We need a compact turbomolecular pump for people who build mass spectrometers, leak detectors and small coaters. They have little room under the chamber, and they want to back it with a small diaphragm pump that only gets down to about 4 mbar. Plan on 1,500 a year.

It hangs from the chamber by an ISO-K 100 flange (130 mm across, 12 mm thick, 102 mm recess). The backing line ends in a KF 16 flange, and users should be able to swap that line by hand, without tools. Their purge-gas valve has an M5 thread. Without lines and cables the pump has to fit in 180 x 180 mm and 210 mm of height, and weigh no more than 6.5 kg. I want at least 150 L/s of nitrogen at the inlet, with whatever guards the inlet in place, and 1e-7 mbar in a clean chamber. It should be up to speed within 3 minutes. It runs from our existing separate drive: 24 V, three phases, 6 A a phase, up to 1,000 Hz. The pump carries the pin half of a 15-pin D-sub. The drive also reads two temperature sensors and a resistor that tells it which pump it has.

It should run two years non-stop without service, and there can't be any liquid in it, because instruments get tipped in transit. Customers bake the chamber flange to 70 °C and can supply water or air cooling. Anything thicker than 4 mm that falls in must not reach the rotor, and neither must the guard itself if someone leans a thumb on it, say 40 N. If the rotor ever bursts, the pieces stay inside.

**Design reasoning**

## What 4 mbar and 1,000 Hz decide

At 4 mbar a nitrogen molecule flies about 0.066 / 4 = 0.017 mm between collisions. Blades with passages 3 mm wide do nothing there, so a second kind of stage must carry the gas from the blades up to the backing pressure.

The inlet flange limits the rotor to about 102 mm across. I take a tip radius of 51.25 mm and 51,600 rpm, which is 860 Hz and 277 m/s at the tips. At the drive's full 1,000 Hz the stress would rise by (1000/860)² = 1.35, and the rotor would run close to its forward tilting mode, which I estimate at 1,035 Hz or more.

## Choices weighed

| Question | Taken | Alternative | Why it loses |
|---|---|---|---|
| Compression | Six bladed rows, then a drag stage | Blades alone | No effect at 4 mbar |
| Drag stage | Folded: two passes of 34 mm | One straight pass | Using all 210 mm of height gives 59 mm, not 68 |
| Bearings | Both inside the rotor, on its backing side | One at each end | Puts grease in the chamber's vacuum and a support across the inlet |
| Lubrication | Grease | Oil feed | Liquid in the pump |
| Motor | Two-pole magnet, 860 Hz | Four poles | Needs 1,720 Hz |
| Outlet | KF 16 seat sunk in an undercut face | Projecting stub | Stands out where it can be knocked |

## Catching gas at the top, holding it at the bottom

The first row sweeps the ring from 24 to 51.25 mm radius, but the housing's shoulder covers it outside 49.5 mm, which leaves 59 cm². Nitrogen arrives there at 11.8 L/s per cm², so 695 L/s. I estimate that a quarter is caught, about 174 L/s, and about 146 L/s with the inlet screen.

Blade angles fall from 40° at the inlet to 17° at the bottom, trading speed for compression. Each row has 20 blades. Five stator discs stand between the rows, with axial gaps of 0.75 to 0.89 mm. The discs are split in halves so that they slide in sideways round the one-piece rotor.

Below the blades, the rotor's smooth sleeve (84 mm inside, 88 mm outside) drags gas down a threaded outer stator. The gas turns under the sleeve's edge and climbs a thread of the opposite hand on the bearing tower. From a channel in the tower's top it falls through a 12 mm duct to the outlet, past the motor room.

## Gaps that survive speed and a knock

Hoop stress in the sleeve is density times speed squared: 2,810 × 232² = 151 MPa. Hot and at speed its radius grows by an estimated 0.16 mm. The outer drag gap is therefore 0.45 mm at rest and the inner one 0.25 mm. The cartridge can shift 0.15 mm before the tower stops it, which leaves 0.45 − 0.16 − 0.15 = 0.14 mm outside, or 0.08 mm with the drag stator's and tower's play in the base taken up, and, cold, 0.25 − 0.15 = 0.10 mm inside.

The rotor is 7075. Its shrink fit on the steel shaft reaches an estimated 325 MPa in a −20 °C store, above the yield of 6061. The interference is 0.03 mm on 9.5 mm. Heating the rotor to 150 °C opens the bore by only 0.029 mm, so the shaft end is also chilled in dry ice.

## A spindle that floats

Two hybrid bearings, 10 x 22 x 6 mm, sit with their centres 37 mm apart in a steel sleeve. The upper outer ring is clamped on a web. A spring presses the lower one away from the web with about 50 N, through a bronze sliding sleeve that meets the web after 0.15 mm. O-rings carry the cartridge, so it can run above its lower critical speeds. Copper mesh between them damps it and leads heat to the tower.

Purge gas enters the motor room and leaves mainly upward through both bearings, which shields them. The customer's valve must be throttled, or it blows the grease out; the throttle isn't in the model yet, and its flow is still to be worked out.

## One stack, clamped once

Six M5 screws pull the housing's inner shoulder onto the spacers, discs and drag stator. The stack is the stop, and an 8 mm gap stays open outside. A radial O-ring seals, squeezed from 2.5 to 1.9 mm.

| Piece | Material | Process and what it asks |
|---|---|---|
| Housing, base, cover | 6061 | Turn, mill, drill; housing bore and shoulder in one chucking |
| Rotor | 7075 | Turn, mill each blade passage; gaps pass 3 and 4 mm cutters |
| Stator halves | 5052 sheet, 0.6 mm | Stamp; slits no narrower than the sheet is thick |
| Spacers | 6061 | Turn; heights within 0.02 mm, as five add up |
| Drag stator, tower | 6061 | Turn, chase the grooves; they run out at both ends |
| Outlet clamp | 6061 | Turn, mill |
| Shaft | 420 stainless | Turn, harden, grind |
| Spindle sleeve, caps, collars, magnet can, balance ring | 304 | Turn |
| Sliding sleeve | CuSn12 bronze | Turn |
| Preload spring | 304 | Coil |
| Screen, snap ring | 301 spring steel | Laser cut; bend |
| Motor core, winding | NO20 steel, copper | Stack, grind, wind, impregnate |
| Connector carrier, damping blocks | PBT-GF30, FKM | Mould |
| Link board | FR4 | Etch, solder |
| Purge plug | Brass | Turn |

Bought: bearings, SmCo magnet, mesh, thermistors, feedthrough, connector, KF 16 parts, O-rings, screws and feet. Connector pins carry 5 A, so each 5.5 A phase gets two. For 1,500 pumps a year, the machine time for the rotor's 280 blade cuts has yet to be worked out.

## Order of assembly

1. Build the cartridge and push it into the tower.
2. Choose the upper collar by length to centre the blades. Fit rotor and magnet can, then balance the whole spindle in two planes.
3. Shrink the motor into the base; wire and fit the feedthrough, then the connector.
4. Add the drag stator, lower the spindle unit and screw it down.
5. Lay two stator halves and a spacer for each level.
6. Fit O-ring, damping blocks and housing.
7. Fit cover, plug and outlet parts. Run up under vacuum and trim the balance between runs, with the cover off. Then fit screen and feet.

## Check against the brief

| Target | Verdict |
|---|---|
| 180 x 180 x 210 mm | Met: 160 x 160 x 185, thumb screws included |
| 6.5 kg | Met by calculation: 5.65 kg |
| ISO-K 100, KF 16, M5 purge | Met: 130 mm across, 12 mm thick, 102 mm recess; 17.2 mm centring seat; M5 thread 9 mm deep |
| Backing line swapped by hand | Met: forked clamp, three thumb screws |
| 150 L/s with guard | Missed by estimate: 146. Before release the housing's bore must open out below the screen's ledge to uncover the blade tips, which thins the ledge; what that wins back has to be worked out, then tested |
| 1e-7 mbar, backed at 4 mbar | To be tested; I estimate 0.003 mbar under the blades with 5 mbar at the outlet |
| 3 minutes to speed | To be tested; estimate under 2 |
| Drive and D-sub | Met for frequency, current, connector and sensors: 860 of 1,000 Hz, 5.5 of 6 A, 15 pins, two thermistors. Full speed on 24 V is to be tested; I estimate 21 V induced between lines. The coding resistor isn't in the model yet; its value and its place on the link board are still to be specified |
| Two years without service | To be tested, once the grease's life at 51,600 rpm and the bearings' temperature is worked out |
| No liquid | Met: the bearings run on grease |
| 70 °C bake | To be tested, with a cooler on the four M5 holes underneath. The motor core keeps its grip: at least 0.039 mm of interference, of which heat takes 0.027 |
| Objects thicker than 4 mm | Met: holes 3.2 mm across flats, 3.7 mm across corners |
| 40 N thumb | To be tested; estimated sag 5.3 mm at 45 N, with 7.75 mm to the rotor |
| Burst contained | To be tested; beside the top row the thinnest place has 1.9 mm of spacer and 2.5 mm of housing. Whether these hold the rotor's energy must be calculated first |

Weak spots still open:
- The top stator disc sags about 0.06 mm for each 10 mbar across it and would touch near 125 mbar. Venting must be slow enough to keep the difference across it under 50 mbar; a vent throttle for that must be chosen.
- The outlet takes only our own clamp, on three M4 holes on a 42 mm circle. A standard bulkhead clamp does not fit.
- At the bottom the drag stator's lands run out to thin edges that need deburring.
- The pump is not for corrosive gas. The buyer is still to be asked whether this and the clamp will do.

design.py (build123d, millimetres) builds the pieces and their assembly, and ends with product, the parts list, where each made piece names the folder of its shop programs. Its other words: bodies: what moves as one, the first standing still; joins: how the copies of a body hold; joints: a tree, each at 0 in the pose drawn; after: joints that move first; springs: their two ends; order: each copy with the way it comes from, and how far; show: about six seconds of the product at work; along: threaded on before the wire is fixed; in_place: wound, tied or threaded where it sits; yearly: how many are made in a year; spec: the ratings, loads, sizes and flows of such a product; harnesses: wires and cables with their ends, holds and runs, cut to length. Part 1 of 2:

FILE: design.py
"""Wide-range turbomolecular pump, DN 100 ISO-K: six bladed rows and a two-pass drag stage on a greased spindle cartridge."""
from collections import namedtuple
from itertools import accumulate
from math import atan, cos, degrees, radians, sin, sqrt, tan

from build123d import *


UP = (Align.CENTER, Align.CENTER, Align.MIN)
DOWN = (Align.CENTER, Align.CENTER, Align.MAX)
FLIP = Rot(180, 0, 0)
EDGE = 0.5  # chamfer on turned edges
PLAY = 0.04  # off the radius of what slips into a bore
RPM, VOLTS, PHASE_AMPS = 51600, 24, 5.5  # the rotor turns anticlockwise, seen from the inlet

Screw = namedtuple("Screw", "d pitch core clear head key")
M2_5, M3, M4, M5 = Screw(2.5, 0.45, 2.05, 2.9, 4.5, 2), Screw(3, 0.5, 2.5, 3.4, 5.5, 2.5), Screw(4, 0.7, 3.3, 4.5, 7, 3), Screw(5, 0.8, 4.2, 5.5, 8.5, 4)
RUN_OUT = 2  # drilled beyond a blind thread

# Housing
HEIGHT, NECK_Z, BAND_Z, RIM_Z = 185, 161, 91, 68
NECK_R, RIM_R = 58, 71
FLANGE_R, FLANGE_Z, RECESS_R, RECESS_Z = 65, HEIGHT - 12, 51, HEIGHT - 4.5  # ISO-K 100, ISO 1609
CLAW_R0, CLAW_R1, CLAW_DEPTH = 57.5, 62.5, 2  # ISO-K 100 claw groove
COVES = [(FLANGE_R, RECESS_Z, 1.5), (69, BAND_Z, 2)]  # round grooves in flange and cone: r and z of the centre, radius

# Base, outside; angles count from the front
BASE_Z, LEDGE_Z = 2, 60
FOOT_R, LEDGE_R, SPIGOT_R = 80, 72, 61
BOLT_R, BOLT_ANGLES = 65.5, (-165, -95, -65, 65, 95, 165)
BLOCK_R, BLOCK_ARC, BLOCK_ANGLES = 67.5, 20, (-80, 0, 80, 180)
BOLT_Z, BOLT_WELL_D, BOLT_TAP, FEET_R = 38, 10, 12, 54
MOUNTS = [(x, y) for x in (-48, 48) for y in (-15, 15)]  # M5 in the underside, for a water plate, air cooler or bracket

# Undercut face, with x across, y up from its lower edge and z outward
FLAT_Y, FLAT_TILT = -48, 25
FLAT = Plane(Pos(0, FLAT_Y, BASE_Z) * Rot(90 + FLAT_TILT, 0, 0))
OUTLET, SOCKET_D, SOCKET_DEPTH = (22.5, 21.5), 32, 10
KF_D, KF_DEPTH, OUTLET_D = 17.2, 2.5, 15  # seat of a KF 16 centring ring, ISO 2861
CLAMP_R, CLAMP_SINK = 21, 6
OUTLET_DEPTH, CLAMP_TAP = 40, 10

# Outlet clamp, with z outward from the undercut face; the backing line's flange takes the place of the blank
KF_R, KF_RIM, KF_WEB, KF_TAPER = 15, 3, 3.9, 15  # KF 16 flange and centring ring, ISO 2861
KF_FACE = KF_WEB - SOCKET_DEPTH
PLATE_SIDE, PLATE_CORNER, PLATE_Z0, PLATE_Z1 = 17.5, 27, 1, 4  # the plate stays clear of the base, so its screws press the flange
JAW_R0, JAW_R1, THUMB_LENGTH = 11, SOCKET_D / 2 - 0.2, 12

# Purge port, and the cross drilling that a ball shuts
PURGE, PLUG_AF, PLUG_HEAD = (-21.5, 43.5), 8, 3.5
BALL_Y, BALL_Z, BALL_D = -sqrt(SPIGOT_R**2 - PURGE[0] ** 2), 63.5, 5
BALL_PILOT, BALL_SEAT_D, BALL_SEAT_DEPTH = 4.8, 4.97, 5
PLUG_SEAT_D, PLUG_SEAT_DEPTH, PLUG_LENGTH = 7, 0.75, 7.5
PURGE_D, PURGE_TAP, PURGE_END_Y = 3, 9, -5
PURGE_DEPTH = (BALL_Z - FLAT.from_local_coords(PURGE).Z) / sin(radians(FLAT_TILT))

# Connector and what lies behind it; carrier and board are measured from the connector's middle
DSUB_X, DSUB_Y, DSUB_Z = -26.5, -58, 20.5
DSUB_PLATE, POST_PITCH, PIN_PITCH, PIN_ROWS = 0.8, 33.3, 2.77, 2.84  # DA-15, IEC 60807-3
POCKET_X, POCKET_W, POCKET_Z, POCKET_CORNER = -27.5, 46.5, 28, 5
CARRIER_W, CHIN_Y, CHIN_TILT = 42.5, -10.5, 50
POCKET_Y, POST_TAP, CARRIER_TOP, CARRIER_WALL, DRAFT = -44.5, 7, 5, 1.5, 1
POST_STUD, STANDOFF = 6, POCKET_Y - DSUB_Y - CARRIER_WALL
BOARD_W, BOARD_TOP, BOARD_BOTTOM, BOARD_T, BOARD_BACK = 25, 6.5, -10.5, 1.6, 6.6
FEED_X, FEED_Z, FEED_D, FEED_DEPTH = -24, 14, 12, 31
FEED_PITCH, FEED_SCREWS, FEED_PINS, FEED_SEAT_D, FEED_SEAT_DEPTH = 2.54, 22, 9, 16.2, 1.15
FEED_PIN_D, FEED_TIPS, STRIP_H = 0.8, 6, 4.2  # the pins slide in the spring contacts of a socket strip
FEED_NETS = {1: "U", 3: "V", 5: "W", 7: "TM", 2: "TB", 6: "COM", 8: "COM"}  # odd pins above, even pins below

# Base, inside
COVER_Z, ROOM_Z, WELL_Z, CORE_Z, DECK_Z, SPIGOT_Z = 5.2, 25, 41, 43, 70, 80
ROOM_R, CORE_R, TOWER_BOLT_R, WELL_D = 32.5, 23, 28, 8
DUCT, DUCT_D, DUCT_Z = (OUTLET[0], -22), 12, 38  # the exhaust passes the motor room by; purge gas leaves that only through the bearings
SEAL_Z, GROOVE_W, GROOVE_DEPTH = 75, 3.15, 1.9  # for 2.5 cord
COVER_R, COVER_T, COVER_SEAL_R, COVER_SEAL_DEPTH = 42.5, 3, 35.2, 1.55
COVER_BOLT_R, COVER_TAP, COVER_SINK = 38.2, 8.5, 6.72  # ISO 10642 M3

# Blading, from the drag stage up
Stage = namedtuple("Stage", "pitch root vanes tilt blade")  # height of a stage, root radius, vanes a half, their angle, height of a blade row
Row = namedtuple("Row", "z0 z1 root tilt cutter")
LOW, MID, TOP = Stage(8.5, 40, 17, 20, 4.2), Stage(11, 32, 17, 28, 5.9), Stage(13.5, 25, 15, 35, 7.2)
STAGES = (LOW, MID, MID, TOP, TOP)
BLADES = ((44.5, 17, 3), (40, 19, 3), (33, 28, 4), (31, 30, 4), (26, 36, 4), (24, 40, 4))  # root radius, angle, the mill that passes there
BALL_MILL = 4  # no thicker at its shank; it rounds the roots of the long blades
TIP_R, BLADE_COUNT, BLADE_T, AXIAL_GAP = 51.25, 20, 0.8, 0.75
RING_R, DISC_R, STACK_R, STACK_Z, STEP = 52, 54, 55.5, 113.5, 2
SHEET, SPOKE, SLIT, INNER_RIM, VANE_END = 0.6, 1.2, 0.6, 3, 50.6
GUSSET_L, GUSSET_W = 7, 3.5  # each spoke widens into the clamped rim
HALF_R, HALF_GAP, BEND_K = DISC_R - 0.15, 0.05, 0.38
*DISC_Z, SHOULDER_Z = accumulate((s.pitch for s in STAGES), initial=STACK_Z)
ROWS = [Row(z - AXIAL_GAP - s.blade, z - AXIAL_GAP, *b) for z, s, b in zip((*DISC_Z, SHOULDER_Z), (LOW, *STAGES), BLADES)]
NECKS = [(s.root - INNER_RIM - 1, a.z1, b.z0) for s, a, b in zip(STAGES, ROWS, ROWS[1:])]  # hub radius and ends of each gap

# Rotor hub and inlet screen
BELL_Z, NUT_Z, ROTOR_TOP, NUT_WELL_R = 134, 156, ROWS[-1].z1, 11
DRUM_R0, DRUM_R1, DRUM_Z = 42, 44, 72  # the drag sleeve is one piece with the hub
BELL_R, ROOF_Z = 22.5, 109
BELL = [(DRUM_R0, DRUM_Z), (DRUM_R0, ROOF_Z - 2), (DRUM_R0 - 2, ROOF_Z), (BELL_R + 2, ROOF_Z), (BELL_R, ROOF_Z + 2), (BELL_R, BELL_Z - 2), (BELL_R - 2, BELL_Z)]
BALANCE_R, BALANCE_HOLES, BALANCE_TAP, BALANCE_SINK = 16, 12, 7, 5  # upper trim plane: vented screws of graded lengths, tightened dry
INLET_R, SCREEN_R, SCREEN_Z, SCREEN_T, MESH, MESH_WEB = 49.5, RECESS_R - 0.2, 178, 0.8, 3.2, 0.6
CLIP_WIRE, CLIP_ARC, CLIP_BEND_R, CLIP_TAIL = 1.5, 330, 2.5, 4

# Drag stage
Thread = namedtuple("Thread", "r depth taper width lead starts left")  # depth at the deck, and what it gains with each mm upward
OUTER_GAP, INNER_GAP, DRAG_TOP = 0.45, 0.25, 106  # at rest; hot and at speed the sleeve grows by 0.16
OUTER_THREAD = Thread(DRUM_R1 + OUTER_GAP, 1, 0.06, 5, 63, 9, True)  # pumps down
INNER_THREAD = Thread(DRUM_R0 - INNER_GAP, -1.25, 0, 4, 63, 9, False)  # pumps up
BLUNT_D, BLUNT_DEPTH = 6, 1.2  # a plunge cut takes the feather off each tall land where it runs out
TOWER_Z, NOSE_R, TOWER_TAP = 67, 21, 13

# Spindle cartridge
BEARING_Z, JOURNAL_R, RACE_R, BEARING_R, BEARING_W = (79, 116), 5, 7, 11, 6  # size 71900
WAIST, RACE_TOP = (BEARING_Z[0] + BEARING_W, BEARING_Z[1]), BEARING_Z[1] + BEARING_W
CAP_THREAD_R, CAP_R, CAP_SPIGOT, CAP_T, GREASE_R, THROAT_R = 12, 19.5, 7, 3, 9.5, 7  # M24 x 1
SEAT_R, END_PLAY = BEARING_R + 0.007, 0.15  # the lower outer ring slides in G6; cap and web stop it after END_PLAY
CAP_Z0, CAP_Z1 = BEARING_Z[0] - END_PLAY - CAP_SPIGOT, RACE_TOP + CAP_SPIGOT
SLEEVE_R, SLEEVE_Z1 = 15, CAP_Z1 - 0.3  # the upper cap stays off the sleeve's end and clamps its outer ring on the web
DAMPER_Z, DAMPER_R, PAD, PAD_R = (82, 119), 13.15, 1.6, 18.2  # O-rings carry the sleeve; those under the caps are squeezed to PAD
FLOAT, END_FLOAT = 0.15, 0.15  # in a knock the tower stops sleeve and caps before the rotor touches
SPANNER_D, SPANNER_DEPTH = 2.5, 2
SLIDER, SLIDER_R, GUIDE_R, WEB_Z = 7, BEARING_R - 0.025, 8.25, 109
COLLAR_R, COLLAR_H = THROAT_R - 0.25, BELL_Z - RACE_TOP  # the upper collar is picked by length to centre the blades in their gaps
SPRING_D, SPRING_WIRE, SPRING_FREE = 21, 2, 24.5  # 50 N of preload
SPRING_Z = WAIST[0] + SLIDER
SPRING_FITTED, GUIDE_END = WEB_Z - SPRING_Z, WEB_Z - WAIST[0] - END_PLAY

# Motor and thermistors
CORE_H, CORE_BORE_R, SLOTS, SLOT_R0, SLOT_R1, TOOTH = 14, 9.8, 6, 11.3, 17.5, 5
CORE_FIT = 0.04  # on the radius, h6 in an H7 bore; the core drops into the base at 120 C and is still tight at 80 C
HEAD_H, CUFF, LEADS = 8.5, 1, (-4, 14)
HEAD_Z = CORE_Z - HEAD_H
MAGNET_BORE_R, MAGNET_R, CAN_R, CAN_Z, CAN_TOP = 5, 8.5, 9.3, CORE_Z - EDGE, BEARING_Z[0] - COLLAR_H
TRIM_Z, TRIM_R, TRIM_HOLES = CAN_Z - 7, 7.2, 6  # lower trim plane, reached with the cover off
SENSOR_D, BEAD, BEAD_H = 4, (4, 14), 2
PROBE, PROBE_H, PROBE_TOP, PROBE_HOLE = (0, TOWER_BOLT_R), 60, WAIST[0], 4.1  # its tip lies in the tower, in heat-conducting vacuum grease

# Shaft
WAIST_R, HUB_R, STUD_R, STUD, CENTRE_D, UNDERCUT_R = 6.5, 4.75, 3, 11, 2.5, 0.5
ROTOR_FIT, CAN_FIT, RACE_FIT = 0.015, 0.005, 0.003  # on the radius, ground to the measured bores within 0.001; the races sit on k5
LEAD_R, LEAD_L = HUB_R - 0.25, 1  # lead-in at the outer end of the first and last seat
WASHER_H = 1.85
SHAFT_Z0, SHAFT_Z1 = CAN_Z - 4, NUT_Z - 1  # where the M6 studs begin
UNDERCUTS = [(JOURNAL_R + 0.3, z + way * UNDERCUT_R) for z, way in zip(WAIST, (-1, 1))]
SHAFT_SEATS = [(HUB_R + CAN_FIT, SHAFT_Z0 + LEAD_L, CAN_TOP + 2), (JOURNAL_R + RACE_FIT, CAN_TOP + 2, WAIST[0]),
               (JOURNAL_R + RACE_FIT, WAIST[1], BELL_Z - 2), (HUB_R + ROTOR_FIT, BELL_Z - 2, SHAFT_Z1 - LEAD_L)]  # ground: radius, from, to

# Turned outlines, (r, z) from the bottom up: the outside, then the inside
HOUSING = ([(RIM_R - EDGE, RIM_Z), (RIM_R, RIM_Z + EDGE), (NECK_R + EDGE, NECK_Z - EDGE), (NECK_R, NECK_Z), (NECK_R, FLANGE_Z),
            (FLANGE_R - EDGE, FLANGE_Z), (FLANGE_R, FLANGE_Z + EDGE), (FLANGE_R, HEIGHT - EDGE), (FLANGE_R - EDGE, HEIGHT)],
           [(SPIGOT_R + 0.8, RIM_Z), (SPIGOT_R, RIM_Z + 2), (SPIGOT_R, SPIGOT_Z + 1), (STACK_R + 1, SPIGOT_Z + 1), (STACK_R, SPIGOT_Z + 3),
            (STACK_R, SHOULDER_Z), (INLET_R, SHOULDER_Z), (INLET_R, SCREEN_Z), (RECESS_R, SCREEN_Z), (RECESS_R, HEIGHT)])
BASE = ([(FOOT_R - EDGE, BASE_Z), (FOOT_R, BASE_Z + EDGE), (LEDGE_R, LEDGE_Z - EDGE), (LEDGE_R - EDGE, LEDGE_Z), (SPIGOT_R - PLAY, LEDGE_Z),
         (SPIGOT_R - PLAY, SPIGOT_Z - 1), (SPIGOT_R - EDGE, SPIGOT_Z)],
        [(COVER_R + 0.25, BASE_Z), (COVER_R + 0.25, COVER_Z), (COVER_SEAL_R, COVER_Z), (COVER_SEAL_R, COVER_Z + COVER_SEAL_DEPTH),
         (ROOM_R, COVER_Z + COVER_SEAL_DEPTH), (ROOM_R, ROOM_Z), (CORE_R - 2, ROOM_Z), (CORE_R - 2, CORE_Z), (CORE_R, CORE_Z), (CORE_R, DECK_Z - EDGE),
         (CORE_R + EDGE, DECK_Z), (STACK_R, DECK_Z), (STACK_R, SPIGOT_Z - EDGE), (STACK_R + EDGE, SPIGOT_Z)])
COVER = ([(COVER_R - EDGE, COVER_Z - COVER_T), (COVER_R, COVER_Z - COVER_T + EDGE), (COVER_R, COVER_Z - EDGE), (COVER_R - EDGE, COVER_Z),
          (ROOM_R - 0.1, COVER_Z), (ROOM_R - 0.1, COVER_Z + 2), (ROOM_R - 0.6, COVER_Z + 2.5)], [])
DRAG_STATOR = ([(STACK_R - EDGE, DECK_Z), (STACK_R - PLAY, DECK_Z + EDGE), (STACK_R - PLAY, DISC_Z[0] - STEP), (DISC_R - 0.1, DISC_Z[0] - STEP), (DISC_R - 0.1, DISC_Z[0])],
               [(OUTER_THREAD.r, DECK_Z), (OUTER_THREAD.r, DRAG_TOP), (RING_R - 2, DRAG_TOP), (RING_R, DRAG_TOP + 2), (RING_R, DISC_Z[0])])
TOWER = ([(CORE_R - EDGE, TOWER_Z), (CORE_R - 0.02, TOWER_Z + EDGE), (CORE_R - 0.02, DECK_Z), (INNER_THREAD.r, DECK_Z), (INNER_THREAD.r, DRAG_TOP),
          (NOSE_R, DRAG_TOP), (NOSE_R, CAP_Z1 - END_FLOAT)],
         [(CAP_R + 1, TOWER_Z), (CAP_R + 1, CAP_Z0 + END_FLOAT), (PAD_R, CAP_Z0 + END_FLOAT), (PAD_R, CAP_Z0 + PAD), (SLEEVE_R + FLOAT, CAP_Z0 + PAD),
          (SLEEVE_R + FLOAT, CAP_Z1 - PAD - 2.5), (SLEEVE_R + 1, CAP_Z1 - PAD), (PAD_R, CAP_Z1 - PAD), (PAD_R, CAP_Z1 - END_FLOAT)])
ROTOR_BORE = [*BELL, (HUB_R, BELL_Z), (HUB_R, NUT_Z), (NUT_WELL_R - 1, NUT_Z), (NUT_WELL_R, NUT_Z + 1), (NUT_WELL_R, ROTOR_TOP)]
SLEEVE = ([(SLEEVE_R - EDGE, CAP_Z0), (SLEEVE_R, CAP_Z0 + EDGE), (SLEEVE_R, SLEEVE_Z1 - EDGE), (SLEEVE_R - EDGE, SLEEVE_Z1)],
          [(CAP_THREAD_R, CAP_Z0), (CAP_THREAD_R, BEARING_Z[0]), (SEAT_R + 0.25, BEARING_Z[0]), (SEAT_R, BEARING_Z[0] + EDGE), (SEAT_R, WEB_Z),
           (THROAT_R, WEB_Z), (THROAT_R, WAIST[1] - 2.5), (GREASE_R, WAIST[1] - 2.5), (GREASE_R, WAIST[1]), (SEAT_R, WAIST[1]),
           (SEAT_R, RACE_TOP - 2 * EDGE), (SEAT_R + 0.25, RACE_TOP - EDGE), (CAP_THREAD_R, RACE_TOP - EDGE), (CAP_THREAD_R, SLEEVE_Z1)])
CAP = ([(CAP_THREAD_R - 0.7, -CAP_SPIGOT), (CAP_THREAD_R, 0.7 - CAP_SPIGOT), (CAP_THREAD_R, 0), (CAP_R, 0), (CAP_R, CAP_T)],
       [(GREASE_R, -CAP_SPIGOT), (GREASE_R, -3), (THROAT_R, -3), (THROAT_R, CAP_T)])
SLIDING = ([(BEARING_R - EDGE, 0), (SLIDER_R, EDGE), (SLIDER_R, SLIDER), (GUIDE_R, SLIDER), (GUIDE_R, GUIDE_END - 1), (GUIDE_R - 0.25, GUIDE_END)],
           [(GREASE_R, 0), (GREASE_R, 2.5), (THROAT_R, 2.5), (THROAT_R, GUIDE_END)])
JAW = [(r, KF_FACE + KF_RIM + (KF_R - r) * tan(radians(KF_TAPER))) for r in (JAW_R1, JAW_R0)]

# Plain rings and grooves: inner and outer radius, from, to
COLLAR = (JOURNAL_R + 0.015, COLLAR_R, 0, COLLAR_H)
BALANCE_RING, RING_POCKET = (STUD_R + 0.1, CAN_R, 0, CAN_Z - TRIM_Z), (HUB_R + 0.015, CAN_Z - SHAFT_Z0 + EDGE)
CAN, CAN_POCKET = (HUB_R, CAN_R, CAN_Z, CAN_TOP), (MAGNET_R + 0.02, CORE_Z + CORE_H)
CLAW_GROOVE = (CLAW_R0, CLAW_R1, FLANGE_Z, FLANGE_Z + CLAW_DEPTH)
NECK_RELIEF = (CLAW_R0, NECK_R, FLANGE_Z - 1.5, FLANGE_Z)
PLUG_RELIEF = (1.9, M5.d / 2, -1.5, 0)
CAP_RELIEF = (CAP_THREAD_R - 0.7, CAP_THREAD_R, -2, 0)
STUD_RELIEFS = [(STUD_R - 0.7, STUD_R, SHAFT_Z0 - 2, SHAFT_Z0), (STUD_R - 0.7, STUD_R, SHAFT_Z1, SHAFT_Z1 + 2)]
CLIP_GROOVE = (RECESS_R, RECESS_R + CLIP_WIRE / 2, SCREEN_Z + SCREEN_T - 0.3, SCREEN_Z + SCREEN_T + CLIP_WIRE + 0.05)
COLLECTOR = (24, 38, 90, DRAG_TOP)  # gathers the exhaust on top of the tower
CUSHION = (SLEEVE_R - 1, SLEEVE_R + FLOAT, 88, 113)  # squeezed copper mesh damps, and leads the bearings' heat to the tower


def spacer_outline(stage):
    """A ring that stands on a disc's rim at z = SHEET; its skirt centres the disc and the ring below."""
    r, h = STACK_R - PLAY, stage.pitch
    return ([(r, EDGE - STEP), (r, h - STEP), (DISC_R - 0.1, h - STEP), (DISC_R - 0.1, h)],
            [(DISC_R, EDGE - STEP), (DISC_R, SHEET), (RING_R, SHEET), (RING_R, h)])


def turned(outside, inside):
    with BuildPart() as p:
        with BuildSketch(Plane.XZ):
            Polygon(*outside, *(inside[::-1] or [(0, outside[-1][1]), (0, outside[0][1])]), align=None)
        revolve(axis=Axis.Z)
    return p.part


def ring(r0, r1, z0, z1):
    return turned([(r1, z0), (r1, z1)], [(r0, z0), (r0, z1)])


def groove(r0, r1, z):
    return ring(r0, r1, z - GROOVE_W / 2, z + GROOVE_W / 2)


def drilled(d, depth, tap=0, tap_depth=0, sink=0):
    """A blind hole down from z = 0, with the drill's point, a thread and a countersink."""
    wall = [(0, -depth - 0.3 * d), (d / 2, -depth)]
    if tap:
        wall += [(d / 2, -tap_depth), (tap / 2, -tap_depth)]
    r = wall[-1][0]
    return turned(wall + ([(r, r - sink / 2), (sink / 2, 0)] if sink else [(r, 0)]), [(0, 0)])


def tapped(screw, depth, sink=0):
    return drilled(screw.core, depth + RUN_OUT, screw.d, depth, sink)


def around(r, count, start=0):
    return [(r * cos(radians(start + 360 * k / count)), r * sin(radians(start + 360 * k / count))) for k in range(count)]


def thread_grooves(thread, z0, z1):
    """The pumping grooves of a drag thread, running out at both ends."""
    z0, over, cone = z0 - thread.width, 4 if thread.depth > 0 else -2, atan(thread.taper)
    floor = thread.r + thread.depth - thread.taper * thread.width
    with BuildPart() as p:
        with BuildLine():
            Helix(thread.lead / cos(cone), z1 - z0 + thread.width, floor, center=(0, 0, z0), cone_angle=degrees(cone), lefthand=thread.left)
        with BuildSketch(Plane.XZ), Locations((floor - over / 2, z0)):
            Rectangle(abs(over), thread.width)
        sweep(is_frenet=True)
    return [Rot(0, 0, 360 * k / thread.starts) * p.part for k in range(thread.starts)]


BOLTS = [(BOLT_R * sin(radians(a)), -BOLT_R * cos(radians(a))) for a in BOLT_ANGLES]
COVER_BOLTS, TOWER_BOLTS = around(COVER_BOLT_R, 4), around(TOWER_BOLT_R, 3)
CLAMP_BOLTS = around(CLAMP_R, 3, 90)
CLAMP_HOLES = [(OUTLET[0] + x, OUTLET[1] + y) for x, y in CLAMP_BOLTS]
BALANCE, TRIM, SPANNER_HOLES = around(BALANCE_R, BALANCE_HOLES), around(TRIM_R, TRIM_HOLES, 30), around(GREASE_R, 2)
LAND_ENDS = around(OUTER_THREAD.r + 1.5, OUTER_THREAD.starts, -360 * (DRAG_TOP - DECK_Z + (OUTER_THREAD.width - EDGE) / 2) / OUTER_THREAD.lead)
WALL = Plane.XZ.offset(-POCKET_Y)  # back of the connector pocket
POSTS = [(DSUB_X + s * POST_PITCH / 2, DSUB_Z) for s in (-1, 1)]
DSUB_PINS = [((k - (count - 1) / 2) * PIN_PITCH, side * PIN_ROWS / 2) for count, side in ((8, 1), (7, -1)) for k in range(count)]
FEED_GRID = [((k // 2 - 1.5) * FEED_PITCH, (0.5 - k % 2) * FEED_PITCH) for k in range(8)]
FEED_BOLTS = [(FEED_X + s * FEED_SCREWS / 2, FEED_Z) for s in (-1, 1)]


def make_housing():
    with BuildPart() as p:
        add(turned(*HOUSING))
        with BuildSketch(Plane.XZ):
            for r, z, radius in COVES:
                with Locations((r, z)):
                    Circle(radius)
        revolve(axis=Axis.Z, mode=Mode.SUBTRACT)
        add([ring(*CLAW_GROOVE), ring(*NECK_RELIEF)], mode=Mode.SUBTRACT)
        add(ring(*CLIP_GROOVE), mode=Mode.SUBTRACT)
        with Locations(*[Pos(x, y, RIM_Z) * FLIP for x, y in BOLTS]):
            add(tapped(M5, BOLT_TAP), mode=Mode.SUBTRACT)
    return p.part


def make_base():
    with BuildPart() as p:
        add(turned(*BASE))
        add(groove(SPIGOT_R - GROOVE_DEPTH, SPIGOT_R, SEAL_Z), mode=Mode.SUBTRACT)
        split(bisect_by=FLAT, keep=Keep.BOTTOM)
        # Outlet socket and purge port
        with Locations(FLAT * Pos(*OUTLET)):
            Cylinder(SOCKET_D / 2, SOCKET_DEPTH, align=DOWN, mode=Mode.SUBTRACT)
            Cone(SOCKET_D / 2, SOCKET_D / 2 + EDGE, EDGE, align=DOWN, mode=Mode.SUBTRACT)
            Cylinder(KF_D / 2, SOCKET_DEPTH + KF_DEPTH, align=DOWN, mode=Mode.SUBTRACT)
            add(drilled(OUTLET_D, OUTLET_DEPTH), mode=Mode.SUBTRACT)
        with Locations(FLAT), Locations(*CLAMP_HOLES):
            add(tapped(M4, CLAMP_TAP, CLAMP_SINK), mode=Mode.SUBTRACT)
        with Locations(FLAT * Pos(*PURGE)):
            Cylinder(PLUG_SEAT_D / 2, PLUG_SEAT_DEPTH, align=DOWN, mode=Mode.SUBTRACT)
            add([tapped(M5, PURGE_TAP), drilled(PURGE_D, PURGE_DEPTH)], mode=Mode.SUBTRACT)
        with Locations(Plane.XZ.offset(2 - BALL_Y) * Pos(PURGE[0], BALL_Z)):
            add([drilled(BALL_PILOT, BALL_SEAT_DEPTH + 3, BALL_SEAT_D, BALL_SEAT_DEPTH + 2), drilled(PURGE_D, PURGE_END_Y - BALL_Y + 2)], mode=Mode.SUBTRACT)
        # Connector pocket, and behind it the feedthrough's seat
        with BuildSketch(WALL), Locations((POCKET_X, 0)):
            RectangleRounded(POCKET_W, 2 * POCKET_Z, POCKET_CORNER)
        extrude(amount=FOOT_R, mode=Mode.SUBTRACT)
        with Locations(WALL * Pos(FEED_X, FEED_Z)):
            Cylinder(FEED_SEAT_D / 2, FEED_SEAT_DEPTH, align=DOWN, mode=Mode.SUBTRACT)
            add(drilled(FEED_D, FEED_DEPTH), mode=Mode.SUBTRACT)
        with Locations(WALL), Locations(*POSTS, *FEED_BOLTS):
            add(tapped(M3, POST_TAP), mode=Mode.SUBTRACT)
        # Screw holes, exhaust duct and the sensor's hole
        with Locations(*BOLTS):
            Cylinder(BOLT_WELL_D / 2, BOLT_Z, align=UP, mode=Mode.SUBTRACT)
            Cylinder(M5.clear / 2, LEDGE_Z, align=UP, mode=Mode.SUBTRACT)
        for places, d in ((TOWER_BOLTS, M4.clear), ([PROBE], PROBE_HOLE)):
            with Locations(*places):
                Cylinder(WELL_D / 2, WELL_Z, align=UP, mode=Mode.SUBTRACT)
                Cylinder(d / 2, DECK_Z, align=UP, mode=Mode.SUBTRACT)
        with Locations((*DUCT, DECK_Z)):
            add(drilled(DUCT_D, DECK_Z - DUCT_Z), mode=Mode.SUBTRACT)
        with Locations(*[Pos(x, y, BASE_Z) * FLIP for x, y in MOUNTS]):
            add(tapped(M5, BOLT_TAP), mode=Mode.SUBTRACT)
        with Locations(*[Pos(x, y, COVER_Z) * FLIP for x, y in COVER_BOLTS]):
            add(tapped(M3, COVER_TAP), mode=Mode.SUBTRACT)
    return p.part


def make_cover():
    with BuildPart() as p:
        add(turned(*COVER))
        with Locations(*[Pos(x, y, COVER_Z - COVER_T) * FLIP for x, y in COVER_BOLTS]):
            CounterSinkHole(M3.clear / 2, COVER_SINK / 2, counter_sink_angle=90)
    return p.part


def passages(row):
    """The slots that free the blade on +x, each as its middle's distance from the blade and its floor: one down each flank, and one between the tips of the steep rows."""
    flank = (BLADE_T + row.cutter) / 2
    return [(flank, row.root), (-flank, row.root)] + [(flank + row.cutter / 2, 1.5 * row.root)] * (row.tilt > TOP.tilt)


def blade_row(row):
    with BuildPart() as p:
        add(ring(NUT_WELL_R + 1, TIP_R, row.z0, row.z1))
        for offset, floor in passages(row):
            with BuildSketch(Plane.XZ), Locations((floor + TIP_R / 2, offset)):
                (SlotOverall if row.cutter == BALL_MILL else Rectangle)(TIP_R, row.cutter)
            slot = extrude(amount=TIP_R / 2, both=True, mode=Mode.PRIVATE)
            with PolarLocations(0, BLADE_COUNT), Locations(Pos(0, 0, (row.z0 + row.z1) / 2) * Rot(row.tilt, 0, 0)):
                add(slot, mode=Mode.SUBTRACT)
    return p.part


def make_rotor():
    with BuildPart() as p:
        add([ring(0, DRUM_R1, DRUM_Z, ROWS[0].z0), ring(0, NUT_WELL_R + 2, DRUM_Z, ROTOR_TOP)] + [ring(0, *neck) for neck in NECKS])
        add([blade_row(row) for row in ROWS])
        add(turned(ROTOR_BORE, []), mode=Mode.SUBTRACT)
        with Locations(*[(x, y, ROTOR_TOP) for x, y in BALANCE]):
            add(tapped(M2_5, BALANCE_TAP, BALANCE_SINK), mode=Mode.SUBTRACT)
    return p.part


def vane_outline(stage, grow=0):
    """A vane in the flat, hinged on the spoke that lies along x; grown by the slit it is its window."""
    slope, x0, x1, knee = tan(radians(180 / stage.vanes)), stage.root - grow, VANE_END + grow, VANE_END - GUSSET_L
    edge = [(x1, VANE_END * slope - GUSSET_W), (knee, knee * slope), (x0, x0 * slope)]
    return [(x0, SPOKE), (x1, SPOKE), *[(x, y - SLIT + grow) for x, y in edge]]


def bend_allowance(stage):
    return radians(stage.tilt) * (1 + BEND_K) * SHEET


def vane(stage):
    hinge = Axis((0, SPOKE, 2 * SHEET), (1, 0, 0))
    a, b, *tip = vane_outline(stage)
    with BuildPart() as p:
        with BuildSketch(Plane.XZ.offset(-SPOKE)), Locations((stage.root, 0)):
            Rectangle(VANE_END - stage.root, SHEET, align=Align.MIN)
        revolve(axis=hinge, revolution_arc=stage.tilt)
        with BuildSketch(Plane(Pos(hinge.position) * Rot(stage.tilt, 0, 0) * Pos(-hinge.position))):
            Polygon(a, b, *[(x, y - bend_allowance(stage)) for x, y in tip], align=None)
        extrude(amount=SHEET)
    return p.part


def make_stator_half(stage):
    """Vanes rise from spokes between two rims, all above the rims, so that the half slides in over its spacer. They lean against the blades."""
    with BuildPart() as p:
        with BuildSketch():
            Circle(HALF_R)
            Circle(stage.root - INNER_RIM, mode=Mode.SUBTRACT)
            with PolarLocations(0, stage.vanes, angular_range=180):
                Polygon(*vane_outline(stage, SLIT), align=None, mode=Mode.SUBTRACT)
            split(bisect_by=Plane.XZ.offset(-HALF_GAP), keep=Keep.BOTTOM)
        extrude(amount=SHEET)
        with PolarLocations(0, stage.vanes, angular_range=180):
            add(vane(stage))
        mirror(about=Plane.XZ, mode=Mode.REPLACE)
    return p.part


def make_spacer(stage):
    return turned(*spacer_outline(stage))


def make_drag_stator():
    with BuildPart() as p:
        add(turned(*DRAG_STATOR))
        add(thread_grooves(OUTER_THREAD, DECK_Z, DRAG_TOP), mode=Mode.SUBTRACT)
        with Locations(*[(x, y, DRAG_TOP) for x, y in LAND_ENDS]):
            Cylinder(BLUNT_D / 2, BLUNT_DEPTH, align=DOWN, mode=Mode.SUBTRACT)
    return p.part


def make_tower():
    with BuildPart() as p:
        add(turned(*TOWER))
        add(thread_grooves(INNER_THREAD, DECK_Z, DRAG_TOP), mode=Mode.SUBTRACT)
        add(ring(*COLLECTOR), mode=Mode.SUBTRACT)
        for places, d in (([DUCT], DUCT_D), ([PROBE], PROBE_HOLE), (TOWER_BOLTS, M4.core)):
            with Locations(*places):
                Cylinder(d / 2, DRAG_TOP, align=UP, mode=Mode.SUBTRACT)
        with Locations(*TOWER_BOLTS):
            Cylinder(M4.d / 2, DECK_Z + TOWER_TAP, align=UP, mode=Mode.SUBTRACT)
    return p.part


def make_shaft():
    with BuildPart() as p:
        add(ring(0, STUD_R, SHAFT_Z0 - STUD, SHAFT_Z1 + STUD))
        chamfer(p.edges().filter_by(GeomType.CIRCLE), 0.7)
        add([ring(0, *seat) for seat in SHAFT_SEATS] + [ring(0, WAIST_R, *WAIST)])
        add([turned([(LEAD_R, SHAFT_Z0), SHAFT_SEATS[0][:2]], []), turned([SHAFT_SEATS[-1][::2], (LEAD_R, SHAFT_Z1)], [])])
        with BuildSketch(Plane.XZ), Locations(*UNDERCUTS):
            Circle(UNDERCUT_R)
        revolve(axis=Axis.Z, mode=Mode.SUBTRACT)
        add([ring(*relief) for relief in STUD_RELIEFS], mode=Mode.SUBTRACT)
        with Locations(Pos(0, 0, SHAFT_Z1 + STUD), Pos(0, 0, SHAFT_Z0 - STUD) * FLIP):
            Cone(0, CENTRE_D / 2, CENTRE_D * cos(radians(30)), align=DOWN, mode=Mode.SUBTRACT)
    return p.part


def make_spindle_sleeve():
    with BuildPart() as p:
        add(turned(*SLEEVE))
        add([ring(*CUSHION)] + [groove(DAMPER_R, SLEEVE_R, z) for z in DAMPER_Z], mode=Mode.SUBTRACT)
    return p.part


def make_end_cap():
    with BuildPart() as p:
        add(turned(*CAP))
        add(ring(*CAP_RELIEF), mode=Mode.SUBTRACT)
        with Locations(*[(x, y, CAP_T) for x, y in SPANNER_HOLES]):
            add(drilled(SPANNER_D, SPANNER_DEPTH), mode=Mode.SUBTRACT)
    return p.part


def make_sliding_sleeve():
    return turned(*SLIDING)


def make_collar():
    return ring(*COLLAR)


def make_spring():
    return ring(SPRING_D / 2 - SPRING_WIRE, SPRING_D / 2, 0, SPRING_FITTED)


def make_magnet_can():
    with BuildPart() as p:
        add(ring(*CAN))
        add(ring(0, CAN_POCKET[0], CAN_Z, CAN_POCKET[1]), mode=Mode.SUBTRACT)
    return p.part


def make_balance_ring():
    with BuildPart() as p:
        add(ring(*BALANCE_RING))
        Cylinder(*RING_POCKET, align=UP, mode=Mode.SUBTRACT)
        with Locations(*TRIM):
            Hole(M2_5.d / 2)
    return p.part


def slots(liner=0):
    with BuildSketch() as s:
        Circle(SLOT_R1 - liner)
        Circle(SLOT_R0 + liner, mode=Mode.SUBTRACT)
        with PolarLocations(SLOT_R1, SLOTS):
            Rectangle(SLOT_R1, TOOTH + 2 * liner, mode=Mode.SUBTRACT)
        fillet(s.vertices(), 1 - liner)
    return s.sketch


def make_motor_core():
    with BuildPart() as p:
        with BuildSketch():
            Circle(CORE_R + CORE_FIT)
            Circle(CORE_BORE_R, mode=Mode.SUBTRACT)
            add(slots(), mode=Mode.SUBTRACT)
            with PolarLocations(SLOT_R0, SLOTS, 180 / SLOTS):
                Rectangle(4, 2, mode=Mode.SUBTRACT)
        extrude(amount=CORE_H)
    return p.part


def make_winding():  # three phases in star
    with BuildPart() as p:
        add([ring(SLOT_R0 - 0.5, SLOT_R1 + 2, *span) for span in ((-HEAD_H, -CUFF), (CORE_H + CUFF, CORE_H + HEAD_H))])
        extrude(Pos(0, 0, -CUFF) * slots(liner=0.2), CORE_H + 2 * CUFF)
    return p.part


def mesh_holes():
    pitch = MESH + MESH_WEB
    grid = [(pitch * (i + j % 2 / 2), pitch * j * sqrt(3) / 2) for j in range(-15, 16) for i in range(-15, 16)]
    return [(x, y) for x, y in grid if sqrt(x * x + y * y) < INLET_R - MESH / 2]


def make_screen():  # lies on a ledge in the inlet, under the snap ring
    cell = RegularPolygon(MESH / 2, 6, major_radius=False, rotation=30).wire()
    with BuildPart() as p:
        extrude(Face(Wire.make_circle(SCREEN_R), [Pos(x, y) * cell for x, y in mesh_holes()]), SCREEN_T, clean=False)
    return p.part


def make_snap_ring():  # pliers close it by its two tails
    with BuildPart() as p:
        with BuildLine():
            hoop = CenterArc((0, 0), RECESS_R, 0, CLIP_ARC)
            for end, way in ((0, -1), (1, 1)):
                bend = JernArc(hoop @ end, way * (hoop % end), CLIP_BEND_R, way * 90)
                tail = Line(bend @ 1, bend @ 1 + (bend % 1) * CLIP_TAIL)
        with BuildSketch(Plane(tail @ 1, z_dir=tail % 1)):
            Circle(CLIP_WIRE / 2)
        sweep()
    return p.part


def clamp_outline():
    """A triangle with cut corners, anticlockwise from the lower right."""
    half = (2 * PLATE_SIDE - PLATE_CORNER) * tan(radians(30))
    return [(x * PLATE_CORNER - y * side, y * PLATE_CORNER + x * side) for x, y in around(1, 3, -30) for side in (-half, half)]


def make_clamp():
    with BuildPart() as p:
        with BuildSketch(Plane.XY.offset(PLATE_Z0)):
            Polygon(*clamp_outline(), align=None)
            with Locations(*CLAMP_BOLTS):
                Circle(M4.clear / 2, mode=Mode.SUBTRACT)
        extrude(amount=PLATE_Z1 - PLATE_Z0)
        # The jaw bears on the flange's taper, and the fork goes round its tube
        add(turned([JAW[0], (JAW_R1, PLATE_Z0)], [JAW[1], (JAW_R0, PLATE_Z0)]))
        Hole(JAW_R0)
        Box(2 * JAW_R0, PLATE_CORNER, 2 * SOCKET_DEPTH, align=(Align.CENTER, Align.MAX, Align.CENTER), mode=Mode.SUBTRACT)
    return p.part


def make_block():
    with BuildPart() as p:
        with BuildSketch(Plane.XZ.rotated((0, 0, -90 - BLOCK_ARC / 2))), Locations((SPIGOT_R, 0)):
            Rectangle(BLOCK_R - SPIGOT_R, RIM_Z - LEDGE_Z + 1, align=Align.MIN)  # the housing squeezes it by 1
        revolve(axis=Axis.Z, revolution_arc=BLOCK_ARC)
        fillet(p.edges().filter_by(Axis.Z), 0.8)
    return p.part


def carrier_body(wall=0):
    """About the connector's middle, behind its flange; with a wall, the room inside, which is open at the top."""
    depth, floor = POCKET_Y - DSUB_Y, BASE_Z - DSUB_Z
    with BuildPart() as p:
        with BuildSketch(Plane.XY.offset(-depth)), Locations((0, floor + wall)):
            Rectangle(CARRIER_W - 2 * wall, CARRIER_TOP - floor, align=(Align.CENTER, Align.MIN))
        extrude(amount=depth - wall, taper=DRAFT)
        split(bisect_by=Plane(Pos(0, CHIN_Y) * Rot(CHIN_TILT, 0, 0)).offset(-wall), keep=Keep.BOTTOM)
        fillet(p.edges().filter_by_position(Axis.Z, 0.1 - depth, 1), 0.6)
    return p.part


def make_carrier():
    with BuildPart() as p:
        add(carrier_body())
        add(carrier_body(CARRIER_WALL), mode=Mode.SUBTRACT)
        with Locations((0, 1)):
            Box(26.6, 11, CARRIER_WALL, align=DOWN, mode=Mode.SUBTRACT)
        with GridLocations(POST_PITCH, 0, 2, 1):
            Hole(1.6)
    return p.part


def make_board():
    with BuildPart() as p:
        with BuildSketch(), Locations((0, BOARD_BOTTOM)):
            Rectangle(BOARD_W, BOARD_TOP - BOARD_BOTTOM, align=(Align.CENTER, Align.MIN))
        extrude(amount=BOARD_T)
        with Locations(*DSUB_PINS, *[(FEED_X - DSUB_X + x, FEED_Z - DSUB_Z + y) for x, y in FEED_GRID]):
            Hole(0.5)
    return p.part


def hexagon(af, z0, z1):
    with BuildPart() as p:
        with BuildSketch(Plane.XY.offset(z0)):
            RegularPolygon(af / 2, 6, major_radius=False)
        extrude(amount=z1 - z0)
    return p.part


def make_plug():
    with BuildPart() as p:
        Cylinder(M5.d / 2, PLUG_LENGTH, align=DOWN)
        chamfer(p.edges().sort_by(Axis.Z)[0], EDGE)
        add(ring(*PLUG_RELIEF), mode=Mode.SUBTRACT)
        add(hexagon(PLUG_AF, 0, PLUG_HEAD))
    return p.part


# Bought parts
def d_shape(width, height, radius):
    with BuildSketch() as s:
        Trapezoid(width, height, 80, rotation=180)
        fillet(s.vertices(), radius)
    return s.sketch


def make_dsub_shell():
    with BuildPart() as p:
        with BuildSketch():
            RectangleRounded(39.2, 12.5, 1)
            with GridLocations(POST_PITCH, 0, 2, 1):
                Circle(1.6, mode=Mode.SUBTRACT)
        extrude(amount=DSUB_PLATE)
        extrude(d_shape(27.1, 9.2, 3), DSUB_PLATE + 6)
        extrude(d_shape(26.2, 8.4, 2.6), DSUB_PLATE + 6, mode=Mode.SUBTRACT)
    return p.part


def make_dsub_insert():
    with BuildPart() as p:
        extrude(Pos(0, 0, DSUB_PLATE) * d_shape(26.2, 8.4, 2.6), BOARD_T - BOARD_BACK - DSUB_PLATE)
        with Locations(*DSUB_PINS):
            Cylinder(0.5, 6, align=UP)
            Cylinder(0.35, BOARD_BACK + 1, align=DOWN)
    return p.part


def make_post():
    with BuildPart() as p:
        add(hexagon(4.75, 0, 5.5))
        Cylinder(M3.d / 2, POST_STUD, align=DOWN)
        add(ring(0, 1.42, 1, 5.5), mode=Mode.SUBTRACT)  # 4-40 UNC
    return p.part


def make_standoff():
    with BuildPart() as p:
        add(hexagon(4.5, 0, STANDOFF))
        Cylinder(M3.d / 2, POST_STUD, align=DOWN)
        add(ring(0, M3.d / 2, STANDOFF - POST_TAP, STANDOFF), mode=Mode.SUBTRACT)
    return p.part


def make_feedthrough():
    with BuildPart() as p:
        with BuildSketch():
            Circle(9.25)
            SlotCenterToCenter(FEED_SCREWS, 6.5)
            with GridLocations(FEED_SCREWS, 0, 2, 1):
                Circle(1.7, mode=Mode.SUBTRACT)
        extrude(amount=2)
        Cylinder(FEED_D / 2 - 0.1, 5, align=DOWN)
        with Locations((0, 0, -FEED_PINS)), Locations(*FEED_GRID):
            Cylinder(FEED_PIN_D / 2, FEED_PINS + FEED_TIPS, align=UP)
    return p.part


def make_socket_strip():
    with BuildPart() as p:
        Box(4 * FEED_PITCH, 2 * FEED_PITCH, STRIP_H, align=DOWN)
        with Locations(*FEED_GRID):
            Cylinder(0.35, BOARD_T + 1, align=UP)
            add(ring(0, FEED_PIN_D / 2, -STRIP_H, -0.3), mode=Mode.SUBTRACT)
    return p.part


def make_centring_ring():
    with BuildPart() as p:
        Cylinder(KF_D / 2 - 0.1, KF_WEB + 4)
        Cylinder(9, KF_WEB)
        Hole(8)
    return p.part


def make_blank_flange():
    return turned([(KF_R, 0), (KF_R, KF_RIM), (KF_R - 2 / tan(radians(KF_TAPER)), KF_RIM + 2)], [(KF_D / 2, 0), (KF_D / 2, KF_DEPTH), (0, KF_DEPTH), (0, KF_RIM + 2)])


def make_thumb_screw():
    with BuildPart() as p:
        add(turned([(M4.d / 2, -THUMB_LENGTH), (M4.d / 2, 0), (3.5, 0), (3.5, 1.5), (4.25, 2), (4.25, 9), (3.75, 9.5)], []))
        with PolarLocations(4.6, 10):
            Cylinder(0.8, 12, align=UP, mode=Mode.SUBTRACT)
    return p.part


def make_cap_screw(screw, length):
    with BuildPart() as p:
        Cylinder(screw.d / 2, length, align=DOWN)
        Cylinder(screw.head / 2, screw.d, align=UP)
        add(hexagon(screw.key, 0.45 * screw.d, screw.d), mode=Mode.SUBTRACT)
    return p.part


def make_cover_screw():
    with BuildPart() as p:
        add(turned([(1.5, -10), (1.5, -1.86), (3.36, 0)], []))
        add(hexagon(2, -1.3, 0), mode=Mode.SUBTRACT)
    return p.part


def make_balance_screw():
    with BuildPart() as p:
        add(turned([(M2_5.d / 2, -5), (M2_5.d / 2, (M2_5.d - BALANCE_SINK) / 2), (BALANCE_SINK / 2, 0)], []))
        add(hexagon(1.5, -1, 0), mode=Mode.SUBTRACT)
        Hole(0.35)
    return p.part


def make_trim_screw():
    with BuildPart() as p:
        add(turned([(0.95, -3), (M2_5.d / 2, -2.7), (M2_5.d / 2, 0)], []))
        add(hexagon(1.3, -1.2, 0), mode=Mode.SUBTRACT)
    return p.part


def make_nut():
    with BuildPart() as p:
        add(hexagon(10, 0, 5.2))
        Hole(STUD_R)
    return p.part


def make_o_ring(bore, cord):
    with BuildPart() as p:
        Torus((bore + cord) / 2, cord / 2)
    return p.part

if __name__ == "__main__":
    DSUB = Pos(DSUB_X, DSUB_Y, DSUB_Z) * Rot(90, 0, 0)
    PORT = FLAT * Pos(*OUTLET)
    levels = {kind: [Pos(0, 0, z) * Rot(0, 0, 90 * (k % 2)) for k, z in enumerate(DISC_Z) if STAGES[k] == kind] for kind in (LOW, MID, TOP)}
    half, spacer = ({s: make(s) for s in (LOW, MID, TOP)} for make in (make_stator_half, make_spacer))
    block, cap, collar = make_block(), make_end_cap(), make_collar()
    assembly = Compound(children=[
        make_base(),  # Base-1
        make_housing(),  # Housing-1
        make_cover(),  # Cover-1
        make_rotor(),  # Rotor-1
        make_drag_stator(),  # Drag stator-1
        make_tower(),  # Tower-1
        *[level * Rot(0, 0, a) * half[LOW] for level in levels[LOW] for a in (0, 180)],  # Low stator half
        *[level * Rot(0, 0, a) * half[MID] for level in levels[MID] for a in (0, 180)],  # Mid stator half
        *[level * Rot(0, 0, a) * half[TOP] for level in levels[TOP] for a in (0, 180)],  # Top stator half
        *[level * spacer[LOW] for level in levels[LOW]],  # Low spacer
        *[level * spacer[MID] for level in levels[MID]],  # Mid spacer
        *[level * spacer[TOP] for level in levels[TOP]],  # Top spacer
        Pos(0, 0, SCREEN_Z) * make_screen(),  # Inlet screen-1
        Pos(0, 0, SCREEN_Z + SCREEN_T + CLIP_WIRE / 2) * make_snap_ring(),  # Snap ring-1
        make_shaft(),  # Shaft-1
        make_spindle_sleeve(),  # Spindle sleeve-1
        ring(*CUSHION),  # Mesh cushion-1
        *[Pos(0, 0, CAP_Z0) * FLIP * cap, Pos(0, 0, CAP_Z1) * cap],  # End cap
        Pos(0, 0, WAIST[0]) * make_sliding_sleeve(),  # Sliding sleeve-1
        Pos(0, 0, SPRING_Z) * make_spring(),  # Preload spring-1
        *[Pos(0, 0, z) * collar for z in (CAN_TOP, RACE_TOP)],  # Collar
        *[Pos(0, 0, z) * ring(JOURNAL_R, RACE_R, 0, BEARING_W) for z in BEARING_Z],  # Bearing inner ring
        *[Pos(0, 0, z) * ring(RACE_R + 0.3, BEARING_R, 0, BEARING_W) for z in BEARING_Z],  # Bearing outer ring
        *[Pos(x, y, ROTOR_TOP) * make_balance_screw() for x, y in BALANCE[::BALANCE_HOLES // 2]],  # Balance screw
        *[Pos(x, y, TRIM_Z) * FLIP * make_trim_screw() for x, y in TRIM[::TRIM_HOLES // 2]],  # Trim screw
        Pos(0, 0, NUT_Z) * ring(3.2, 7, 0, WASHER_H),  # Washer-1
        *[seat * make_nut() for seat in (Pos(0, 0, TRIM_Z) * FLIP, Pos(0, 0, NUT_Z + WASHER_H))],  # Shaft nut
        make_magnet_can(),  # Magnet can-1
        Pos(0, 0, CORE_Z) * ring(MAGNET_BORE_R, MAGNET_R, 0, CORE_H),  # Magnet-1
        Pos(0, 0, CAN_Z) * FLIP * make_balance_ring(),  # Balance ring-1
        Pos(0, 0, CORE_Z) * make_motor_core(),  # Motor core-1
        Pos(0, 0, CORE_Z) * make_winding(),  # Winding-1
        Pos(*BEAD, HEAD_Z) * ring(0, SENSOR_D / 2, -BEAD_H, 0),  # Motor thermistor-1
        Pos(*PROBE, PROBE_TOP) * ring(0, SENSOR_D / 2, -PROBE_H, 0),  # Bearing thermistor-1
        WALL * Pos(FEED_X, FEED_Z) * make_feedthrough(),  # Feedthrough-1
        *[WALL * Pos(x, z, 2) * make_cap_screw(M3, 6) for x, z in FEED_BOLTS],  # Feedthrough screw
        *[WALL * Pos(x, z) * Rot(0, 0, 30) * make_standoff() for x, z in POSTS],  # Standoff
        DSUB * Pos(0, 0, -BOARD_BACK) * make_board(),  # Link board-1
        DSUB * Pos(FEED_X - DSUB_X, FEED_Z - DSUB_Z, -BOARD_BACK) * make_socket_strip(),  # Socket strip-1
        DSUB * make_carrier(),  # Carrier-1
        DSUB * make_dsub_shell(),  # Connector shell-1
        DSUB * make_dsub_insert(),  # Connector insert-1
        *[Pos(x, DSUB_Y - DSUB_PLATE, z) * Rot(90, 0, 30) * make_post() for x, z in POSTS],  # Connector post
        PORT * Pos(0, 0, KF_FACE - KF_WEB / 2) * make_centring_ring(),  # Centring ring-1
        PORT * Pos(0, 0, KF_FACE - KF_WEB / 2) * make_o_ring(18, 5),  # Outlet O-ring-1
        PORT * Pos(0, 0, KF_FACE) * make_blank_flange(),  # Blank flange-1
        PORT * make_clamp(),  # Outlet clamp-1
        *[PORT * Pos(x, y, PLATE_Z1) * make_thumb_screw() for x, y in CLAMP_BOLTS],  # Thumb screw
        FLAT * Pos(*PURGE) * Rot(0, 0, 30) * make_plug(),  # Purge plug-1
        Pos(PURGE[0], BALL_Y + 1.5, BALL_Z) * Sphere(BALL_D / 2),  # Sealing ball-1
        *[Pos(0, 0, LEDGE_Z) * Rot(0, 0, a) * block for a in BLOCK_ANGLES],  # Damping block
        *[Pos(x, y, BOLT_Z) * FLIP * make_cap_screw(M5, 40) for x, y in BOLTS],  # Housing screw
        *[Pos(x, y, WELL_Z) * FLIP * make_cap_screw(M4, 40) for x, y in TOWER_BOLTS],  # Tower screw
        *[Pos(x, y, COVER_Z - COVER_T) * FLIP * make_cover_screw() for x, y in COVER_BOLTS],  # Cover screw
        Pos(0, 0, SEAL_Z) * make_o_ring(118, 2.5),  # Housing O-ring-1
        Pos(0, 0, COVER_Z + COVER_SEAL_DEPTH / 2) * make_o_ring(65, 2),  # Cover O-ring-1
        WALL * Pos(FEED_X, FEED_Z, -FEED_SEAT_DEPTH / 2) * make_o_ring(12.5, 1.5),  # Feedthrough O-ring-1
        FLAT * Pos(*PURGE, -PLUG_SEAT_DEPTH / 2) * make_o_ring(5, 1),  # Plug O-ring-1
        *[Pos(0, 0, z) * make_o_ring(26, 2.5) for z in DAMPER_Z],  # Radial damping ring
        *[Pos(0, 0, z) * make_o_ring(32, 2) for z in (CAP_Z0 + PAD / 2, CAP_Z1 - PAD / 2)],  # Axial damping ring
        *[Pos(x, y, BASE_Z) * turned([(5, -BASE_Z), (6, 0)], []) for x, y in around(FEET_R, 3, 90)],  # Foot
    ])


def made(folder, material, finish, **more):
    return {"folder": folder, "material": material, "finish": finish, **more}


def stainless(name, **more):
    return {"bought": name, "material": "stainless steel 304", "finish": "stainless steel", **more}


def o_ring(size):
    return {"bought": f"ORING {size}", "material": "rubber FKM", "finish": "black rubber"}


def male(screw, length):
    return {"male": True, "d": screw.d, "pitch": screw.pitch, "from": [0, 0, 0], "to": [0, 0, -length]}


def under_flat(place, depth):
    return list(FLAT.from_local_coords((*place, -depth)))


def copies(name, count):
    return [f"{name}-{k + 1}" for k in range(count)]


def put(names, way, travel):
    return {"put": [names] if isinstance(names, str) else names, "from": list(way), "travel": travel}


AL, STEEL = ("aluminium 6061-T6", "aluminium"), ("stainless steel 304", "stainless steel")
ABOVE, BELOW, FRONT = (0, 0, 1), (0, 0, -1), (0, -1, 0)
BEARING_NAME = "hybrid spindle bearing 71900, 10 x 22 x 6, angular contact, Si3N4 balls, vacuum grease"
DSUB_NAME = "D-sub 15 male connector, straight solder pins, 5 A"
POST_THREAD = male(M3, POST_STUD)
SIDES = ((FRONT, (0, 1, 0)), ((1, 0, 0), (-1, 0, 0)))
STACKING = [step for level, (kind, k) in enumerate((("Low", 0), ("Mid", 0), ("Mid", 1), ("Top", 0), ("Top", 1)))
            for step in (*[put(f"{kind} stator half-{2 * k + j + 1}", way, 60) for j, way in enumerate(SIDES[level % 2])], put(f"{kind} spacer-{k + 1}", ABOVE, 70))]

product = {
    "name": "Turbomolecular pump, DN 100 ISO-K",
    "yearly": 1500,
    "pieces": {
        "Base": made("base", *AL, threads=[{"male": False, "d": M5.d, "pitch": M5.pitch, "from": under_flat(PURGE, 0), "to": under_flat(PURGE, PURGE_TAP)}]),
        "Housing": made("housing", *AL), "Cover": made("cover", *AL),
        "Rotor": made("rotor", "aluminium 7075-T6", "aluminium"),
        "Drag stator": made("drag_stator", *AL), "Tower": made("tower", *AL),
        **{f"{kind} stator half": made(f"{kind.lower()}_stator_half", "aluminium 5052-H32", "aluminium") for kind in ("Low", "Mid", "Top")},
        **{f"{kind} spacer": made(f"{kind.lower()}_spacer", *AL) for kind in ("Low", "Mid", "Top")},
        "Inlet screen": made("screen", "stainless spring steel 301", "stainless steel"),
        "Snap ring": made("snap_ring", "stainless spring steel 301", "stainless steel", flexible=True),
        "Outlet clamp": made("clamp", *AL),
        "Shaft": made("shaft", "stainless steel 420", "stainless steel"),
        "Spindle sleeve": made("spindle_sleeve", *STEEL, threads=[
            {"male": False, "d": 2 * CAP_THREAD_R, "pitch": 1, "from": [0, 0, z], "to": [0, 0, z + way * (CAP_SPIGOT - 2)]} for z, way in ((CAP_Z0, 1), (SLEEVE_Z1, -1))]),
        "End cap": made("end_cap", *STEEL, threads=[{"male": True, "d": 2 * CAP_THREAD_R, "pitch": 1, "from": [0, 0, -2], "to": [0, 0, -CAP_SPIGOT]}]),
        "Sliding sleeve": made("sliding_sleeve", "bronze CuSn12", "bronze"),
        "Preload spring": made("spring", *STEEL), "Collar": made("collar", *STEEL),
        "Magnet can": made("magnet_can", *STEEL), "Balance ring": made("balance_ring", *STEEL),
        "Motor core": made("motor_core", "electrical steel NO20", "steel"),
        "Winding": made("winding", "copper winding", "copper"),
        "Link board": made("board", "FR4", "green plastic"),
        "Carrier": made("carrier", "PBT-GF30 V0", "black plastic"),
        "Purge plug": made("plug", "brass C360", "brass", threads=[{"male": True, "d": M5.d, "pitch": M5.pitch, "from": [0, 0, PLUG_RELIEF[2]], "to": [0, 0, -PLUG_LENGTH]}]),
        "Damping block": made("block", "rubber FKM", "black rubber"),
        "Bearing inner ring": {"bought": BEARING_NAME, "material": "bearing steel 100Cr6", "finish": "steel"},
        "Bearing outer ring": {"bought": BEARING_NAME, "material": "bearing steel 100Cr6", "finish": "steel"},
        "Magnet": {"bought": "SmCo ring magnet 17 x 10 x 14, two poles across", "material": "magnet SmCo", "finish": "steel", "grams": 17},
        "Mesh cushion": {"bought": "knitted copper mesh tape, 25 wide", "material": "copper", "finish": "copper", "grams": 6},
        "Motor thermistor": {"bought": "NTC thermistor 10 k, disc 4 mm, PTFE leads", "finish": "black plastic", "grams": 0.2},
        "Bearing thermistor": stainless("NTC thermistor probe 10 k, 4 x 60, PTFE leads", grams=3),
